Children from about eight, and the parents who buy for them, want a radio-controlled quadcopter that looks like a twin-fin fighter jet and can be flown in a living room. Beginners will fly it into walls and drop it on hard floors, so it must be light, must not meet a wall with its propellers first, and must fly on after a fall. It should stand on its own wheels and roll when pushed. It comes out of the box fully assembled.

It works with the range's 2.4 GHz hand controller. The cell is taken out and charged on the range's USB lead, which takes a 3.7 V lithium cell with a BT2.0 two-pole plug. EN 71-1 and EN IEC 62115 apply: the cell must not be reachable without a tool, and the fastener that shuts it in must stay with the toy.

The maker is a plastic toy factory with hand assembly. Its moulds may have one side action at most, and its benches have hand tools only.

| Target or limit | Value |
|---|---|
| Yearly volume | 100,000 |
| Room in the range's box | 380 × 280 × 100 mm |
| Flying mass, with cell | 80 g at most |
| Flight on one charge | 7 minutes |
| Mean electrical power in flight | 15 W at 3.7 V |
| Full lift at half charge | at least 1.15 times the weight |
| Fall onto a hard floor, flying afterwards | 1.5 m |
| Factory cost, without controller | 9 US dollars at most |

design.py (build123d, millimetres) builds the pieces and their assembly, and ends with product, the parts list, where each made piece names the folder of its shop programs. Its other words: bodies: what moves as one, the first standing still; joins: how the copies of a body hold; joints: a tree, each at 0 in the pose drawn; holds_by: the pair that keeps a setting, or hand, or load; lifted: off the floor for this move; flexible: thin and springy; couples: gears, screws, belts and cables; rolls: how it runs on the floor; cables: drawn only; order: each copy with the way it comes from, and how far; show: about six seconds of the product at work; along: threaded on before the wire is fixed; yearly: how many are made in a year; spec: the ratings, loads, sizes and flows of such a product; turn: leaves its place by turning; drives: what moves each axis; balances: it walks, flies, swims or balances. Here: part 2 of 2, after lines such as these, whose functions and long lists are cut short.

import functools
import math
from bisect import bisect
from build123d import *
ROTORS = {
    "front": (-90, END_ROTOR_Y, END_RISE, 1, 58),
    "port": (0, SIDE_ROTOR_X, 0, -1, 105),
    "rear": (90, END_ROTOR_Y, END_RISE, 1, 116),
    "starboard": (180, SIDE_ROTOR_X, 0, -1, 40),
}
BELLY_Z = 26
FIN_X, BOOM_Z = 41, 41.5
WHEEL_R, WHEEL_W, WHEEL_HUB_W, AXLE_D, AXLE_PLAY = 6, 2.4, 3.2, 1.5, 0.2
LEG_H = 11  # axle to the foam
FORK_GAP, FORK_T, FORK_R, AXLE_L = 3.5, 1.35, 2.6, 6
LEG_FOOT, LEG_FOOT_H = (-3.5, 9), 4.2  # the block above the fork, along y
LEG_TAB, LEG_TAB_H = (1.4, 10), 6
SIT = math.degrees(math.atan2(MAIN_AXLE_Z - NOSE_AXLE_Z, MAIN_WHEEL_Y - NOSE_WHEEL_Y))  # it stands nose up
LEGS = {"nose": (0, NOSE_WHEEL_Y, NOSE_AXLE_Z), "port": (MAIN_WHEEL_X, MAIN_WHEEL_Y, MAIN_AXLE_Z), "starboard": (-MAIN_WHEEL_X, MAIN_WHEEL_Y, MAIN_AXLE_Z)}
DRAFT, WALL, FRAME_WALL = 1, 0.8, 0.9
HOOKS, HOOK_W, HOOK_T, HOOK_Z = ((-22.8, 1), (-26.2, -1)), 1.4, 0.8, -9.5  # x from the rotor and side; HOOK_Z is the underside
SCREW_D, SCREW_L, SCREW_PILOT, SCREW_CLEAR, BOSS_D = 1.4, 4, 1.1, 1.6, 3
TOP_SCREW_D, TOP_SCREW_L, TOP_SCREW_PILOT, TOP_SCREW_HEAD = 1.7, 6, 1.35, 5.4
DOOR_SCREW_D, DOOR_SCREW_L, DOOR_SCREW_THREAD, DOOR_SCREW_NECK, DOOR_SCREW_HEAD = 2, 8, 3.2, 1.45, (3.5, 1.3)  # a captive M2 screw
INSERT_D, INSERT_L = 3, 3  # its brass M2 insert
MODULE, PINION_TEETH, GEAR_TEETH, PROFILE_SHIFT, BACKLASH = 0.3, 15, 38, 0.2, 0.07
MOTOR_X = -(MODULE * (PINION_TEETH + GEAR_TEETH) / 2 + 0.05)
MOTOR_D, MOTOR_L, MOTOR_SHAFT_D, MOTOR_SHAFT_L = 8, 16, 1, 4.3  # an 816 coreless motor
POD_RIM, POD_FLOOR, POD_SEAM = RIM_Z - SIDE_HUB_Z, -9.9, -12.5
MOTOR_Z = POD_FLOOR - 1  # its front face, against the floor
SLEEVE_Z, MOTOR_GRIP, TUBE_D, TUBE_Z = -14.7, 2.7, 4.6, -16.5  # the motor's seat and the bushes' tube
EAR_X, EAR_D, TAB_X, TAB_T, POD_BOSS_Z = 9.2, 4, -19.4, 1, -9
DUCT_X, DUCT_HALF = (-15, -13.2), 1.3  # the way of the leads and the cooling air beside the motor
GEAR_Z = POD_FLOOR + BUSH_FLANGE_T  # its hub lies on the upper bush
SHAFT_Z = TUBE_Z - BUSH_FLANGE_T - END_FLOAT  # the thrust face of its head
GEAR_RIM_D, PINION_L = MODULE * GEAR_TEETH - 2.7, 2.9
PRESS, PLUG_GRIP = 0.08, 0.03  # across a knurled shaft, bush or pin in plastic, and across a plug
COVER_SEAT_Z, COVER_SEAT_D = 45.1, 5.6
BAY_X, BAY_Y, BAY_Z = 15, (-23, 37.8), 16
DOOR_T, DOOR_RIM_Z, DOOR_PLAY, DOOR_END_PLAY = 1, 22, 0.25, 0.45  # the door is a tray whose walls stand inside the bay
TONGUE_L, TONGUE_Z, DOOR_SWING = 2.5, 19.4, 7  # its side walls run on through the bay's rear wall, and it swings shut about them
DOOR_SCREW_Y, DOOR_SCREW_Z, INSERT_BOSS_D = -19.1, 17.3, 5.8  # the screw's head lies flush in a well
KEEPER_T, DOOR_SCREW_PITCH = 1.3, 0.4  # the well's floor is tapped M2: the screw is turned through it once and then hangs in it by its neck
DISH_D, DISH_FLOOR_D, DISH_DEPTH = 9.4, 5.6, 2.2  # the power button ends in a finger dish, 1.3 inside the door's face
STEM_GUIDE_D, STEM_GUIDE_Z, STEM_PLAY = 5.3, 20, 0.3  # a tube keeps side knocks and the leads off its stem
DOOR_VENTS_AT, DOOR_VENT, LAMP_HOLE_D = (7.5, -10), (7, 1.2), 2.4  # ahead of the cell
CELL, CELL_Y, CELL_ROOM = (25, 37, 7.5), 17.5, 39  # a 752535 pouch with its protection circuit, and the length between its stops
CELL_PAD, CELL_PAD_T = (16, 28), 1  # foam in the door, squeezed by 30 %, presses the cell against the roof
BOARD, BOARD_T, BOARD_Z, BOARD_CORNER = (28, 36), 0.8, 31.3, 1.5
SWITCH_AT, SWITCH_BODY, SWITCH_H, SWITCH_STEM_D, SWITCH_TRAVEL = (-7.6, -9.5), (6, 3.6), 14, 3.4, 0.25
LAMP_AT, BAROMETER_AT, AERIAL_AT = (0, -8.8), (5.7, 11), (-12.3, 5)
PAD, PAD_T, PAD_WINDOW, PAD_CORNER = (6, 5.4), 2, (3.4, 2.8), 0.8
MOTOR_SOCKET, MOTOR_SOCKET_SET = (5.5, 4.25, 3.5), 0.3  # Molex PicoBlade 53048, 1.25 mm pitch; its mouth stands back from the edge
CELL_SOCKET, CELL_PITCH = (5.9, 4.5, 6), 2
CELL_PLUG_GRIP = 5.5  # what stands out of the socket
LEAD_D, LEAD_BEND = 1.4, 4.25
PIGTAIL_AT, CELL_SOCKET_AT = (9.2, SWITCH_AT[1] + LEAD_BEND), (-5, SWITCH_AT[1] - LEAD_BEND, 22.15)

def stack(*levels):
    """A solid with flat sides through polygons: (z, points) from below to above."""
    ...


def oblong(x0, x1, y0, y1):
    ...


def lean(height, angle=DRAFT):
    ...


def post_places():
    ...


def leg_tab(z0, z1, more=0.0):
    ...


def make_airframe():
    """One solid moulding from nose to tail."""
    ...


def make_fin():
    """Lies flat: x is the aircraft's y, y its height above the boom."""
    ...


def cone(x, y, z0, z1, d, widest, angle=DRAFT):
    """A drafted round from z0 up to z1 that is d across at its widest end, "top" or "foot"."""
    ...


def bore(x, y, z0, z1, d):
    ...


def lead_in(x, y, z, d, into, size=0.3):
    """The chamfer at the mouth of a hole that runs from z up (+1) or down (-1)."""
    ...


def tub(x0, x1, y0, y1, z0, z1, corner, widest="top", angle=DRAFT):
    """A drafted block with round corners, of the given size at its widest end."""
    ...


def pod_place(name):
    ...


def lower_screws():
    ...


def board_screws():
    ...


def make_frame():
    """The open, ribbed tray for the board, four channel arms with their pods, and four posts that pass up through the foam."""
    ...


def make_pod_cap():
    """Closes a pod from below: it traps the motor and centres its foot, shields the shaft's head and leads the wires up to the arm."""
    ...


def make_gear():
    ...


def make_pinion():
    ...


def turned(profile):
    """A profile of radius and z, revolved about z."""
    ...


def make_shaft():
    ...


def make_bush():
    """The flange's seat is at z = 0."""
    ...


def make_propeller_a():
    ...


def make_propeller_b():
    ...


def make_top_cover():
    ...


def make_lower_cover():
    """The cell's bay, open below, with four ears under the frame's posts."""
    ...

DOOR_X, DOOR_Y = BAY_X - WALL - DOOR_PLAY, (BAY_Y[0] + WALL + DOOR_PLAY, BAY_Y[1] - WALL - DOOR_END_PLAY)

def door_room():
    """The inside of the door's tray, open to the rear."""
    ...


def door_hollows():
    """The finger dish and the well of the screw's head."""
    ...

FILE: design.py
@functools.cache
def make_battery_door():
    """A stiff tray, closed under the cell: two tongues hook into the bay's rear wall and a captive screw holds the front."""
    floor, tip, keeper_top = BAY_Z + DOOR_T, BAY_Y[1] - WALL + TONGUE_L, DOOR_SCREW_Z + KEEPER_T
    well, boss = DOOR_SCREW_HEAD[0] / 2 + DOOR_T, DOOR_SCREW_D / 2 + DOOR_T + 0.2
    with BuildPart() as door:
        with BuildSketch(Plane.YZ):
            Polygon((DOOR_Y[1] - 2, TONGUE_Z), (tip - 0.6, TONGUE_Z), (tip, TONGUE_Z + 0.6), (tip, DOOR_RIM_Z), (DOOR_Y[1] - 2, DOOR_RIM_Z), align=None)
        extrude(amount=DOOR_X, both=True)
        add(tub(-DOOR_X, DOOR_X, DOOR_Y[0], tip + 3, BAY_Z, DOOR_RIM_Z, 1.2, angle=0.6), mode=Mode.INTERSECT)
        add(tub(-DOOR_X, DOOR_X, *DOOR_Y, BAY_Z, DOOR_RIM_Z, 1.2, angle=0.6))
        add(door_room(), mode=Mode.SUBTRACT)
        for half, top in ((well, keeper_top), (boss, DOOR_RIM_Z)):
            add(cone(0, DOOR_SCREW_Y, floor, top, 2 * half, "foot", 0.6))
            add(tub(0.2 - half, half - 0.2, DOOR_Y[0] + 0.4, DOOR_SCREW_Y, floor, top, 0.3, "foot", 0.6))
        add(Solid.make_cone(DISH_D / 2 + 0.4, DISH_FLOOR_D / 2 + 0.5, DISH_DEPTH - 0.1, Plane((*SWITCH_AT, floor))))
        add(door_hollows(), mode=Mode.SUBTRACT)
        add([bore(0, DOOR_SCREW_Y, BAY_Z, keeper_top, DOOR_SCREW_D), cone(0, DOOR_SCREW_Y, keeper_top, DOOR_RIM_Z, DOOR_SCREW_D + 0.3, "top", 0.6)], mode=Mode.SUBTRACT)
        add(bore(*SWITCH_AT, BAY_Z, DOOR_RIM_Z, SWITCH_STEM_D + STEM_PLAY), mode=Mode.SUBTRACT)
        with BuildSketch(Plane.XY.offset(BAY_Z)):
            with Locations(LAMP_AT):
                Circle(LAMP_HOLE_D / 2)
            with Locations(DOOR_VENTS_AT), GridLocations(2.6, 1, 3, 1):
                SlotOverall(*DOOR_VENT, rotation=90)
        extrude(amount=DOOR_T, mode=Mode.SUBTRACT)
    return door.part


@functools.cache
def make_cell_pad():
    """Self-adhesive foam."""
    with BuildPart() as pad:
        with BuildSketch():
            RectangleRounded(*CELL_PAD, PAD_CORNER)
        extrude(amount=CELL_PAD_T)
    return pad.part


def axle_hole():
    """Through both cheeks of a fork, with a lead-in on the +x side."""
    half, d = FORK_GAP / 2 + FORK_T, AXLE_D - PRESS
    return bore(0, 0, -half, half, d).fuse(lead_in(0, 0, half, d, -1, 0.4)).rotate(Axis.Y, 90)


@functools.cache
def make_leg():
    """A fork round the axle at the origin, under a hollow block whose tab is glued into the foam."""
    half, sole, foot = FORK_GAP / 2 + FORK_T, LEG_H - LEG_FOOT_H, -FORK_R - 1
    slim = lambda x, z: x - lean(LEG_H - z, 0.6)
    with BuildPart() as leg:
        with BuildSketch(Plane.YZ):
            with BuildLine():
                Polyline((FORK_R, 0), (FORK_R + 0.6, sole), (LEG_FOOT[1] - 0.1, sole), (LEG_FOOT[1], LEG_H), (LEG_FOOT[0], LEG_H), (-FORK_R, 0))
                ThreePointArc((-FORK_R, 0), (0, -FORK_R), (FORK_R, 0))
            make_face()
        extrude(amount=half + 1, both=True)
        add(stack(*((z, oblong(-slim(half, z), slim(half, z), -20, 20)) for z in (foot, LEG_H))), mode=Mode.INTERSECT)
        gap = lambda z: FORK_GAP - slim(FORK_GAP / 2, z)
        add(stack(*((z, oblong(-gap(z), gap(z), -20, 20)) for z in (foot, sole))), mode=Mode.SUBTRACT)
        add(stack(*((z, oblong(-gap(z), gap(z), LEG_FOOT[0] + 1.5, LEG_FOOT[1] - 1.2)) for z in (sole, LEG_H - FORK_T))), mode=Mode.SUBTRACT)
        add(leg_tab(LEG_H, LEG_H + LEG_TAB_H))
        add(axle_hole(), mode=Mode.SUBTRACT)
    return leg.part


@functools.cache
def make_wheel():
    with BuildPart() as wheel:
        Cylinder(WHEEL_R, WHEEL_W)
        fillet(wheel.edges().filter_by(GeomType.CIRCLE), 0.7)
        with BuildSketch() as windows:
            Circle(WHEEL_R - 1.3)
            Circle(2, mode=Mode.SUBTRACT)
            with PolarLocations(WHEEL_R / 2, 3):
                Rectangle(WHEEL_R, 1.6, mode=Mode.SUBTRACT)
            fillet(windows.vertices(), 0.7)
        extrude(amount=WHEEL_W, both=True, mode=Mode.SUBTRACT)
        Cylinder(1.8, WHEEL_HUB_W)
        Hole((AXLE_D + AXLE_PLAY) / 2)
    return wheel.part


@functools.cache
def make_flight_board():
    with BuildPart() as board:
        with BuildSketch():
            RectangleRounded(*BOARD, BOARD_CORNER)
            with Locations(*board_screws()):
                Circle(SCREW_CLEAR / 2, mode=Mode.SUBTRACT)
        extrude(amount=BOARD_T)
    return board.part


@functools.cache
def make_barometer_pad():
    """Open-cell foam over the barometer, which keeps the rotors' wash off it."""
    with BuildPart() as pad:
        with BuildSketch():
            RectangleRounded(*PAD, PAD_CORNER)
        extrude(amount=PAD_T)
    return pad.part


@functools.cache
def make_barometer_collar():
    """Stands round the barometer and carries its pad."""
    with BuildPart() as collar:
        add(make_barometer_pad())
        with BuildSketch():
            RectangleRounded(*PAD_WINDOW, PAD_CORNER / 2)
        extrude(amount=PAD_T, mode=Mode.SUBTRACT)
    return collar.part


# ---- Bought parts
ON_FLOOR = (Align.CENTER, Align.CENTER, Align.MIN)


def make_motor_can():
    """Its front face is at z = 0; the shaft's end is knurled."""
    can, hole = MOTOR_D / 2, MOTOR_SHAFT_D / 2 + 0.02
    return turned([(0, -MOTOR_L), (can, -MOTOR_L), (can, -0.3), (can - 0.3, 0), (1.5, 0), (1.5, 0.4), (hole, 0.4), (hole, 1.5 - MOTOR_L), (0, 1.5 - MOTOR_L)])


def make_motor_rotor():
    r = MOTOR_SHAFT_D / 2
    return turned([(0, 1.55 - MOTOR_L), (r, 1.55 - MOTOR_L), (r, MOTOR_SHAFT_L - 0.1), (r - 0.1, MOTOR_SHAFT_L), (0, MOTOR_SHAFT_L)])


def tapping_screw(d, length, head):
    """A cross-recessed screw for plastics under a head of the given profile."""
    top = head[-1][1]
    with BuildPart() as screw:
        add(turned([(0, -length), (0.1 * d, -length), (d / 2, 0.8 * d - length), (d / 2, 0), *head, (0, top)]))
        with BuildSketch(Plane.XY.offset(top)):
            Rectangle(d, 0.25 * d)
            Rectangle(0.25 * d, d)
        extrude(amount=-0.4 * d, mode=Mode.SUBTRACT)
    return screw.part


def make_screw():
    return tapping_screw(SCREW_D, SCREW_L, [(1.35, 0), (1.35, 0.67), (0.95, 1.16)])


def make_top_screw():
    return tapping_screw(TOP_SCREW_D, TOP_SCREW_L, [(TOP_SCREW_HEAD / 2, 0), (TOP_SCREW_HEAD / 2, 0.35), (1.7, 0.45), (1.2, 0.9)])


def make_door_screw():
    """Threaded only at its tip, behind a neck."""
    (head_d, head_h), r, neck, start = DOOR_SCREW_HEAD, DOOR_SCREW_D / 2, DOOR_SCREW_NECK / 2, DOOR_SCREW_THREAD - DOOR_SCREW_L
    with BuildPart() as screw:
        add(turned([(0, -DOOR_SCREW_L), (r - 0.25, -DOOR_SCREW_L), (r, 0.25 - DOOR_SCREW_L), (r, start), (neck, start), (neck, 0),
                    (head_d / 2, 0), (head_d / 2, head_h - 0.5), (head_d / 2 - 0.5, head_h), (0, head_h)]))
        with BuildSketch(Plane.XY.offset(head_h)):
            Rectangle(DOOR_SCREW_D, 0.5)
            Rectangle(0.5, DOOR_SCREW_D)
        extrude(amount=-0.8, mode=Mode.SUBTRACT)
    return screw.part


def make_insert():
    return turned([(DOOR_SCREW_D / 2, -INSERT_L), (INSERT_D / 2, -INSERT_L), (INSERT_D / 2, 0), (DOOR_SCREW_D / 2, 0)])


def make_axle():
    r = AXLE_D / 2
    return turned([(0, 0), (r - 0.15, 0), (r, 0.15), (r, AXLE_L - 0.15), (r - 0.15, AXLE_L), (0, AXLE_L)])


def make_cell():
    with BuildPart() as cell:
        Box(*CELL, align=ON_FLOOR)
        fillet(cell.edges().filter_by(Axis.Y), 1.5)
    return cell.part


def make_motor_socket():
    """Its mouth is at x = 0 and faces +x; the slot in its roof keys the plug."""
    length, width, height = MOTOR_SOCKET
    with BuildPart() as socket:
        Box(length, width, height, align=(Align.MAX, Align.CENTER, Align.MIN))
        with Locations((0, 0, 0.55)):
            Box(3.2, width - 0.9, height - 1.05, align=(Align.MAX, Align.CENTER, Align.MIN), mode=Mode.SUBTRACT)
            Box(3.2, 1.1, height, align=(Align.MAX, Align.CENTER, Align.MIN), mode=Mode.SUBTRACT)
    return socket.part


def make_motor_plug():
    _, width, height = MOTOR_SOCKET
    with BuildPart() as plug:
        with Locations((-3.2, 0, 0.55)):
            Box(4, width - 0.9 + PLUG_GRIP, height - 1.05, align=(Align.MIN, Align.CENTER, Align.MIN))
            Box(4, 1, height - 0.6, align=(Align.MIN, Align.CENTER, Align.MIN))
        with Locations((0.1, 0, 0.3)):
            Box(0.7, width, height - 0.3, align=(Align.MIN, Align.CENTER, Align.MIN))
    return plug.part


def make_cell_socket():
    length, width, height = CELL_SOCKET
    with BuildPart() as socket:
        Box(length, width, height, align=ON_FLOOR)
        with Locations((0, 0, 1.5)):
            Box(length - 1, width - 1, height, align=ON_FLOOR, mode=Mode.SUBTRACT)
            Box(1.1, width, height, align=(Align.CENTER, Align.MIN, Align.MIN), mode=Mode.SUBTRACT)
    return socket.part


def make_cell_plug():
    length, width, height = CELL_SOCKET
    with BuildPart() as plug:
        with Locations((0, 0, 1.5)):
            Box(length - 1 + PLUG_GRIP, width - 1, height, align=ON_FLOOR)
            Box(1, width / 2, height, align=(Align.CENTER, Align.MIN, Align.MIN))
        with Locations((0, 0, height + 0.2)):
            Box(length, width, CELL_PLUG_GRIP - 0.2, align=ON_FLOOR)
    return plug.part


def make_switch_body():
    side, height = SWITCH_BODY
    with BuildPart() as body:
        Box(side, side, height, align=ON_FLOOR)
        add(bore(0, 0, 1, height, SWITCH_STEM_D + 0.1), mode=Mode.SUBTRACT)
    return body.part


def make_switch_stem():
    r = SWITCH_STEM_D / 2
    return turned([(0, 1 + SWITCH_TRAVEL), (r, 1 + SWITCH_TRAVEL), (r, SWITCH_BODY[1] + 0.5), (r - 0.2, SWITCH_H), (0, SWITCH_H)])


# ---- Places. STANCE sets the aircraft on its three wheels.
STANCE = Pos(0, 0, WHEEL_R - Vector(*LEGS["nose"]).rotate(Axis.X, -SIT).Z) * Rot(-SIT, 0, 0)
OWN, FLIP = Location(), Rot(180, 0, 0)
ON_BOARD, UNDER_BOARD = BOARD_Z + BOARD_T, BOARD_Z
STOWED = Pos(CELL_SOCKET_AT) * Rot(0, 90, 0)  # the mated plug and socket lie on edge across the bay
CELL_Z = BELLY_Z - WALL - CELL[2]
PINION_Z = MOTOR_Z + MOTOR_SHAFT_L - PINION_L


def point(x, y, z, within=OWN):
    return list((STANCE * within * Pos(x, y, z)).position)


def way(x, y, z, within=OWN, length=1.0):
    return list((Vector(*point(x, y, z, within)) - Vector(*point(0, 0, 0, within))).normalized() * length)


def in_pods(place, piece):
    return [STANCE * pod_place(name) * place * piece for name in ROTORS]


def on_shafts(sense, piece):
    return [STANCE * pod_place(name) * Rot(0, 0, row[4] - row[0]) * piece for name, row in ROTORS.items() if row[3] == sense]


def on_legs(place, piece):
    return [STANCE * Pos(*axle) * place * piece for axle in LEGS.values()]


def socket_place(name):
    bearing = ROTORS[name][0]
    return Rot(0, 0, bearing) * Pos(BOARD[bool(bearing % 180)] / 2 - MOTOR_SOCKET_SET, 0, ON_BOARD)


if __name__ == "__main__":
    screw, top_screw = make_screw(), make_top_screw()
    assembly = Compound(children=[
        STANCE * make_airframe(),  # Airframe-1
        *[STANCE * Pos(x, 0, BOOM_Z) * Plane.YZ.location * make_fin() for x in (FIN_X, -FIN_X)],  # Fin
        STANCE * make_top_cover(),  # Top cover-1
        STANCE * make_frame(),  # Frame-1
        STANCE * make_lower_cover(),  # Lower cover-1
        STANCE * make_battery_door(),  # Battery door-1
        STANCE * Pos(0, CELL_Y, BAY_Z + DOOR_T) * make_cell_pad(),  # Cell pad-1
        STANCE * Pos(0, DOOR_SCREW_Y, DOOR_RIM_Z) * FLIP * make_insert(),  # Insert-1
        *in_pods(OWN, make_pod_cap()),  # Pod cap
        *in_pods(Pos(0, 0, POD_FLOOR), make_bush()),  # Bush
        *in_pods(Pos(0, 0, TUBE_Z) * FLIP, make_bush()),  # Bush
        *in_pods(Pos(0, 0, SHAFT_Z), make_shaft()),  # Propeller shaft
        *in_pods(Pos(0, 0, GEAR_Z), make_gear()),  # Gear
        *in_pods(Pos(MOTOR_X, 0, PINION_Z) * Rot(0, 0, 180), make_pinion()),  # Pinion
        *in_pods(Pos(MOTOR_X, 0, MOTOR_Z), make_motor_can()),  # Motor can
        *in_pods(Pos(MOTOR_X, 0, MOTOR_Z), make_motor_rotor()),  # Motor rotor
        *on_shafts(1, make_propeller_a()),  # Propeller A
        *on_shafts(-1, make_propeller_b()),  # Propeller B
        *on_legs(OWN, make_leg()),  # Leg
        *on_legs(Rot(0, 90, 0) * Rot(0, 0, 60), make_wheel()),  # Wheel
        *on_legs(Rot(0, 90, 0) * Pos(0, 0, -AXLE_L / 2), make_axle()),  # Axle
        STANCE * Pos(0, 0, BOARD_Z) * make_flight_board(),  # Flight board-1
        STANCE * Pos(*BAROMETER_AT, ON_BOARD) * make_barometer_collar(),  # Barometer collar-1
        STANCE * Pos(*BAROMETER_AT, ON_BOARD + PAD_T) * make_barometer_pad(),  # Barometer pad-1
        *[STANCE * socket_place(name) * make_motor_socket() for name in ROTORS],  # Motor socket
        *[STANCE * socket_place(name) * make_motor_plug() for name in ROTORS],  # Motor plug
        STANCE * Pos(*SWITCH_AT, UNDER_BOARD) * FLIP * make_switch_body(),  # Power switch-1
        STANCE * Pos(*SWITCH_AT, UNDER_BOARD) * FLIP * make_switch_stem(),  # Power button-1
        STANCE * STOWED * make_cell_socket(),  # Cell socket-1
        STANCE * STOWED * make_cell_plug(),  # Cell plug-1
        STANCE * Pos(0, CELL_Y, CELL_Z) * make_cell(),  # Cell-1
        *in_pods(Pos(TAB_X, 0, POD_SEAM - TAB_T) * FLIP, screw),  # Screw
        *[STANCE * Pos(x, y, ON_BOARD) * screw for x, y in board_screws()],  # Screw
        *in_pods(Pos(EAR_X, 0, POD_SEAM - TAB_T) * FLIP, screw),  # Screw
        *[STANCE * Pos(x, y, BELLY_Z - WALL) * FLIP * screw for x, y in lower_screws()],  # Screw
        STANCE * Pos(0, DOOR_SCREW_Y, DOOR_SCREW_Z) * FLIP * make_door_screw(),  # Door screw-1
        *[STANCE * Pos(x, y, COVER_SEAT_Z) * top_screw for x, y in post_places()],  # Top screw
    ])


def copies(piece, first=1, last=4):
    return [f"{piece}-{k}" for k in range(first, last + 1)]


def motor_lead(name, side):
    """From the motor's foot round into the cap's duct, up to the arm, past the screw's boss, under the hooks and along the channel to its plug."""
    pod, foot, duct, level = pod_place(name), MOTOR_Z - MOTOR_L, sum(DUCT_X) / 2, HOOK_Z - 0.5
    start, bend, y = MOTOR_X - 1, (MOTOR_X - 1 - duct) / 2, side * 0.36
    route = [((start, y, foot), (0, 0, -1), pod), ((start - bend, y, foot - bend), (-1, 0, 0), pod), ((duct, y, foot), (0, 0, 1), pod), ((duct, y, POD_SEAM), (0, 0, 1), pod),
             ((duct - 2.3, y + side, level), (-2.3, side, 0), pod), ((TAB_X, side * (BOSS_D / 2 + 0.6), level), (-1, 0, 0), pod),
             ((HOOKS[-1][0], y, level), (-1, 0, 0), pod), ((0.8, side * 0.6, MOTOR_SOCKET[2] / 2), (-1, 0, 0), socket_place(name))]
    colours = ("red", "blue") if ROTORS[name][3] > 0 else ("white", "black")
    return {"d": 0.7, "finish": f"{colours[side > 0]} plastic", "through": [["airframe", point(*at, within), way(*along, within)] for at, along, within in route]}


def power_lead(side, route):
    return {"d": LEAD_D, "finish": "red rubber" if side > 0 else "black rubber", "through": [["airframe", point(*at), way(*along)] for at, along in route]}


def pigtail(side):
    """35 mm or more from the board: down through the window, along the front of the cell and round the button's guide into the socket."""
    x, rear, bend = PIGTAIL_AT[0] + side * CELL_PITCH / 2, PIGTAIL_AT[1], LEAD_BEND
    (end, front, middle), (turn_x, turn_y) = CELL_SOCKET_AT, SWITCH_AT
    high, low = BELLY_Z - WALL - 1.6 - side * LEAD_D / 2, middle - side * CELL_PITCH / 2
    return power_lead(side, [((x, rear, UNDER_BOARD), (0, 0, -1)), ((x, rear, high + bend), (0, 0, -1)), ((x - bend, rear, high), (-1, 0, 0)), ((-1, rear, high), (-1, 0, 0)),
                             ((turn_x, rear, low), (-1, 0, 0)), ((turn_x - bend, turn_y, low), (0, -1, 0)), ((turn_x, front, low), (1, 0, 0)), ((end, front, low), (1, 0, 0))])


def cell_lead(side):
    """25 mm from the plug, round under the pigtail and between the stops to the cell."""
    (x, front, middle), rear, bend = CELL_SOCKET_AT, PIGTAIL_AT[1], LEAD_BEND
    turn_x, turn_y = -SWITCH_AT[0], SWITCH_AT[1]
    high, low = middle - side * CELL_PITCH / 2, middle - 1.5 - side * LEAD_D / 2
    return power_lead(side, [((x + CELL_SOCKET[2] + CELL_PLUG_GRIP, front, high), (1, 0, 0)), ((turn_x, front, high), (1, 0, 0)),
                             ((turn_x + bend, turn_y, (high + low) / 2), (0, 1, (low - high) / (2 * bend))), ((turn_x, rear, low), (-1, 0, 0)),
                             ((bend, rear, low), (-1, 0, 0)), ((0, CELL_Y - CELL[1] / 2, low), (0, 1, 0))])


def aerial():
    """A quarter wave at 2.4 GHz, laid over the board inside the tray; its far end is free."""
    (x, y), bend = AERIAL_AT, 3.4
    route = [((x, y, 0), (0, 0, 1)), ((x + bend, y, bend), (1, 0, 0)), ((x + 20, y, bend), (1, 0, 0)), ((x + 20 + bend, y + bend, bend), (0, 1, 0)), ((x + 20 + bend, y + 7, bend), (0, 1, 0))]
    return {"d": 0.6, "finish": "black plastic", "through": [["airframe", point(*at, Pos(0, 0, ON_BOARD)), way(*along)] for at, along in route]}


UP, DOWN = way(0, 0, 1), way(0, 0, -1)
PROPELLERS = {"front": "Propeller A-1", "port": "Propeller B-1", "rear": "Propeller A-2", "starboard": "Propeller B-2"}
NUMBERED = list(enumerate(ROTORS, 1))
NUMBERED_LEGS = list(enumerate(LEGS, 1))
MOTOR = "coreless motor 816, 3.7 V 4.5 W, 60000 rpm, knurled shaft"  # two of each hand, told by their leads, under one name
SWITCH = "tactile switch 6 x 6 x 14"
RATIO = GEAR_TEETH / PINION_TEETH
# Each motor gives 0.58 mN m an ampere through 0.6 ohm; shunt and switch add 0.03 ohm, and the cell with its protection and leads 0.08 ohm for all four.
# On a full cell it draws 1.8 A and turns its rotor at 16400 rpm with 2.2 mN m, for 27 g of thrust past pod and arm: 1.6 times the flying mass of 67 g.
# At half charge, 3.8 V, that is 1.35 times. Hovering takes 13000 rpm, 1.4 mN m and 1.2 A at 80 % duty: 3.9 A from the cell, for seven minutes.
# A motor then loses 0.9 W in its winding, and its can stays near 60 C.
ROTOR_RPM, RATED_TORQUE, FULL_TORQUE = 16400, 0.0015, 0.0022

product = {
    "name": "Foam jet quadcopter",
    "yearly": 100000,
    "pieces": {
        "Airframe": {"folder": "airframe", "material": "foam", "finish": "#333336 foam"},  # airframe and fins are EPP of 40 g/l, 10 g together
        "Fin": {"folder": "fin", "material": "foam", "finish": "#333336 foam"},
        "Top cover": {"folder": "top_cover", "material": "PP", "finish": "#2a2c2b plastic", "flexible": True},
        "Frame": {"folder": "frame", "material": "PP", "finish": "black plastic"},
        "Lower cover": {"folder": "lower_cover", "material": "PP", "finish": "black plastic"},
        "Battery door": {"folder": "battery_door", "material": "ABS", "finish": "black plastic",
                         "threads": [{"male": False, "d": DOOR_SCREW_D, "pitch": DOOR_SCREW_PITCH, "from": [0, DOOR_SCREW_Y, DOOR_SCREW_Z], "to": [0, DOOR_SCREW_Y, DOOR_SCREW_Z + KEEPER_T]}]},
        "Pod cap": {"folder": "pod_cap", "material": "PP", "finish": "black plastic"},
        "Propeller A": {"folder": "propeller_a", "material": "PP", "finish": "#1e2022 plastic"},
        "Propeller B": {"folder": "propeller_b", "material": "PP", "finish": "#1e2022 plastic"},
        "Gear": {"folder": "gear", "material": "acetal (POM)", "finish": "white plastic"},
        "Pinion": {"folder": "pinion", "material": "acetal (POM)", "finish": "white plastic"},
        "Propeller shaft": {"folder": "propeller_shaft", "material": "stainless steel 304", "finish": "stainless steel"},
        "Bush": {"folder": "bush", "material": "brass C360", "finish": "brass"},
        "Leg": {"folder": "leg", "material": "ABS", "finish": "black plastic"},
        "Wheel": {"folder": "wheel", "material": "PP", "finish": "black plastic"},
        "Flight board": {"folder": "flight_board", "material": "FR4", "finish": "green"},
        "Barometer collar": {"folder": "barometer_collar", "material": "foam", "finish": "dark grey foam"},  # collar and pad are open-cell polyurethane
        "Barometer pad": {"folder": "barometer_pad", "material": "foam", "finish": "dark grey foam"},
        "Cell pad": {"folder": "cell_pad", "material": "foam", "finish": "dark grey foam"},
        "Motor can": {"bought": MOTOR, "material": "steel", "finish": "nickel", "grams": 3.3},
        "Motor rotor": {"bought": MOTOR, "material": "steel", "finish": "steel", "grams": 0.11},  # the shaft alone; its winding is weighed with the can
        "Motor socket": {"bought": "Molex PicoBlade 53048-0210 socket, 2 poles", "material": "PA6", "finish": "white plastic", "grams": 0.08},
        "Motor plug": {"bought": "Molex PicoBlade 51021-0200 plug, 2 poles", "material": "PA6", "finish": "white plastic", "grams": 0.05},
        "Cell socket": {"bought": "BT2.0 socket on a pigtail, 2 poles, 9 A", "material": "PA6", "finish": "white plastic", "grams": 0.13},
        "Cell plug": {"bought": "BT2.0 plug, 2 poles, 9 A", "material": "PA6", "finish": "white plastic", "grams": 0.15},
        "Power switch": {"bought": SWITCH, "material": "PA6", "finish": "black plastic", "grams": 0.25},
        "Power button": {"bought": SWITCH, "material": "PA6", "finish": "black plastic", "grams": 0.13},
        "Cell": {"bought": "lithium polymer cell 752535, 3.7 V 500 mAh 25C, with protection circuit", "finish": "aluminium", "grams": 13.5},
        "Axle": {"bought": "pin 1.5 x 6, knurled at one end", "material": "steel", "finish": "nickel", "grams": 0.08},
        "Screw": {"bought": "TAPPING 1.4x4", "finish": "blackened steel"},
        "Insert": {"bought": "INSERT M2x3", "finish": "brass"},
        "Door screw": {"bought": "captive screw M2 x 8, necked, cross recess", "material": "steel", "finish": "blackened steel", "grams": 0.21,
                       "threads": [{"male": True, "d": DOOR_SCREW_D, "pitch": DOOR_SCREW_PITCH, "from": [0, 0, DOOR_SCREW_THREAD - DOOR_SCREW_L], "to": [0, 0, -DOOR_SCREW_L]}]},
        "Top screw": {"bought": "washer-head tapping screw 1.7 x 6", "material": "steel", "finish": "blackened steel", "grams": 0.18,
                      "threads": [{"male": True, "d": TOP_SCREW_D, "pitch": -0.75, "from": [0, 0, 0], "to": [0, 0, -TOP_SCREW_L]}]},
    },
    "bodies": {
        "airframe": ["Airframe-1", "Frame-1"],
        **{f"{name} rotor": [PROPELLERS[name], f"Gear-{k}", f"Propeller shaft-{k}"] for k, name in NUMBERED},
        **{f"{name} motor": [f"Motor rotor-{k}", f"Pinion-{k}"] for k, name in NUMBERED},
        **{f"{name} wheel": [f"Wheel-{k}"] for k, name in NUMBERED_LEGS},
        "button": ["Power button-1"],
    },
    "joins": [  # the glue on the bead foam is a contact adhesive, that on the pads an adhesive film
        *([fin, "Airframe-1", "glue"] for fin in copies("Fin", 1, 2)),
        *([piece, "Airframe-1", "glue"] for piece in copies("Leg", 1, 3)),
        ["Insert-1", "Lower cover-1", "press"],
        ["Cell pad-1", "Battery door-1", "glue"],
        *([f"Axle-{k}", f"Leg-{k}", "press"] for k, _ in NUMBERED_LEGS),
        *([piece, "Frame-1", "press"] for piece in copies("Bush", 1, 8) + copies("Motor can")),
        *([f"Pinion-{k}", f"Motor rotor-{k}", "press"] for k, _ in NUMBERED),
        *([piece, f"Propeller shaft-{k}", "press"] for k, name in NUMBERED for piece in (f"Gear-{k}", PROPELLERS[name])),
        *([part, "Flight board-1", "solder"] for part in (*copies("Motor socket"), "Power switch-1")),
        *([f"Motor plug-{k}", f"Motor socket-{k}", "press"] for k, _ in NUMBERED),  # plugs hold by their contacts' springs and come out by hand
        ["Cell plug-1", "Cell socket-1", "press"],
        ["Barometer collar-1", "Flight board-1", "glue"],
        ["Barometer pad-1", "Barometer collar-1", "glue"],
    ],
    "joints": [
        *({"name": f"{name} rotor", "type": "hinge", "on": "airframe", "moves": f"{name} rotor", "at": point(0, 0, POD_FLOOR, pod_place(name)), "axis": UP} for name in ROTORS),
        *({"name": f"{name} motor", "type": "hinge", "on": "airframe", "moves": f"{name} motor", "at": point(MOTOR_X, 0, MOTOR_Z, pod_place(name)), "axis": UP} for name in ROTORS),
        *({"name": f"{name} wheel", "type": "hinge", "on": "airframe", "moves": f"{name} wheel", "at": point(*axle), "axis": [1, 0, 0]} for name, axle in LEGS.items()),
        {"name": "power button", "type": "slide", "on": "airframe", "moves": "button", "at": point(*SWITCH_AT, UNDER_BOARD - SWITCH_BODY[1]), "axis": UP,
         "range": [0, SWITCH_TRAVEL], "holds_by": "hand", "lifted": True},  # the switch's own dome springs it back
    ],
    "couples": [{"follows": f"{name} motor", "drive": f"{name} rotor", "ratio": -RATIO, "between": [f"Pinion-{k}", f"Gear-{k}"]} for k, name in NUMBERED],
    "drives": [{"joint": f"{name} rotor", "by": [f"Motor can-{k}", f"Motor rotor-{k}"], "rated": RATED_TORQUE, "peak": FULL_TORQUE, "speed": 6 * ROTOR_RPM} for k, name in NUMBERED],
    "balances": True,  # it flies; the cell, set aft, brings the centre of mass to 2 mm ahead of the rotor cross
    "rolls": {"along": [0, -1, 0], "wheels": [[f"{name} wheel", f"Wheel-{k}"] for k, name in NUMBERED_LEGS]},
    # Rails: VBAT, 3.7 V from the cell through its protection circuit, its plug and the pigtail on J5, 4 A hovering and 7.3 A at full thrust;
    #   +3V0, 40 mA from the regulator U5, for the processor U1, radio U2, gyro and accelerometer U3 and barometer U4, all on the board.
    # Motors: front Q1 and J1 (red and blue leads), port Q2 and J2 (white and black), rear Q3 and J3 (red and blue), starboard Q4 and J4 (white and black).
    # Wires are 22 AWG from the cell and 28 AWG to the motors, with which the two-pole PicoBlade bears 2 A. The cell is charged outside the aircraft.
    # The shunts R12 to R15 give each motor's current to the processor. A blocked rotor draws 5 A; over 3 A for 0.2 s cuts all four gates,
    #   by when that motor is 2 K warmer.
    # The aerial is a quarter wave of wire on J6; the lamp D5 shows through the door.
    # The power button SW1 wakes and stops the processor, which cuts all four gates; pull-downs keep them off. There are no brakes or encoders.
    "cables": [*(motor_lead(name, side) for name in ROTORS for side in (-1, 1)), *(lead(side) for lead in (pigtail, cell_lead) for side in (1, -1)), aerial()],

    "order": [
        {"put": ["Frame-1"]},
        {"put": copies("Bush"), "from": UP, "travel": 15},
        {"put": copies("Bush", 5, 8), "from": DOWN, "travel": 15},
        {"put": copies("Propeller shaft"), "from": DOWN, "travel": 25},
        {"put": copies("Gear"), "from": UP, "travel": 15},
        *(step for k, name in NUMBERED for step in (
            {"group": f"{name} motor", "steps": [{"put": [f"Motor can-{k}", f"Motor rotor-{k}"]}, {"put": [f"Pinion-{k}"], "from": UP, "travel": 8}]},
            {"put": [f"@{name} motor"], "from": DOWN, "travel": 20})),
        {"put": copies("Pod cap"), "from": DOWN, "travel": 25},
        {"put": copies("Screw") + copies("Screw", 9, 12), "from": DOWN, "travel": 25},
        {"group": "board", "steps": [
            {"put": ["Flight board-1"]},
            {"put": [*copies("Motor socket"), "Barometer collar-1"], "from": UP, "travel": 8},
            {"put": ["Barometer pad-1"], "from": UP, "travel": 8},
            {"put": ["Power switch-1", "Power button-1"], "from": DOWN, "travel": 8}]},
        {"put": ["@board"], "from": UP, "travel": 35},
        {"put": copies("Screw", 5, 8), "from": UP, "travel": 20},
        *({"put": [f"Motor plug-{k}"], "path": [way(1, 0, 0, socket_place(name), 3.4), way(0, 0, 1, length=12)]} for k, name in NUMBERED),
        {"group": "bay", "steps": [{"put": ["Lower cover-1"]}, {"put": ["Insert-1"], "from": DOWN, "travel": 12}]},
        {"put": ["@bay"], "from": DOWN, "travel": 20},
        {"put": copies("Screw", 13, 16), "from": DOWN, "travel": 20},
        {"put": ["Airframe-1"], "from": UP, "travel": 40},
        {"put": ["Top cover-1"], "from": UP, "travel": 50},
        {"put": copies("Top screw"), "from": UP, "travel": 25},
        {"put": copies("Fin", 1, 2), "from": UP, "travel": 35},
        *(step for k, name in NUMBERED_LEGS for step in (
            {"group": f"{name} gear", "steps": [{"put": [f"Leg-{k}"]}, {"put": [f"Wheel-{k}"], "from": DOWN, "travel": 12}, {"put": [f"Axle-{k}"], "from": [1, 0, 0], "travel": 8}]},
            {"put": [f"@{name} gear"], "from": DOWN, "travel": 20})),
        {"put": list(PROPELLERS.values()), "from": UP, "travel": 25},  # a pin through each pod cap backs the shaft
        {"group": "plugs", "steps": [{"put": ["Cell socket-1"]}, {"put": ["Cell plug-1"], "from": [1, 0, 0], "travel": 8}]},  # mated outside the bay, on their leads
        {"put": ["@plugs", "Cell-1"], "from": DOWN, "travel": 20},
        {"group": "door", "steps": [{"put": ["Battery door-1"]}, {"put": ["Cell pad-1"], "from": UP, "travel": 10}]},
        {"put": ["@door"], "turn": {"at": point(0, BAY_Y[1] - WALL, TONGUE_Z), "axis": [1, 0, 0], "angle": DOOR_SWING},
         "path": [way(0, -1, 0, Rot(DOOR_SWING, 0, 0), TONGUE_L + 1), way(0, 0, -1, length=15)]},
        {"put": ["Door screw-1"], "from": DOWN, "travel": 15},
    ],
    "show": [
        {"move": {"power button": SWITCH_TRAVEL}, "seconds": 0.3},
        {"move": {"power button": 0}, "seconds": 0.3},
        {"move": {f"{name} rotor": 720 * row[3] for name, row in ROTORS.items()}, "seconds": 1.8},
        {"move": {"roll": 150, **{f"{name} rotor": 3600 * row[3] for name, row in ROTORS.items()}}, "seconds": 3.6, "steady": True},
    ],
    "spec": {"size": [210, 330, 80], "grams": 70, "volts": 3.7, "watts": 15, "run_hours": 0.12},
}
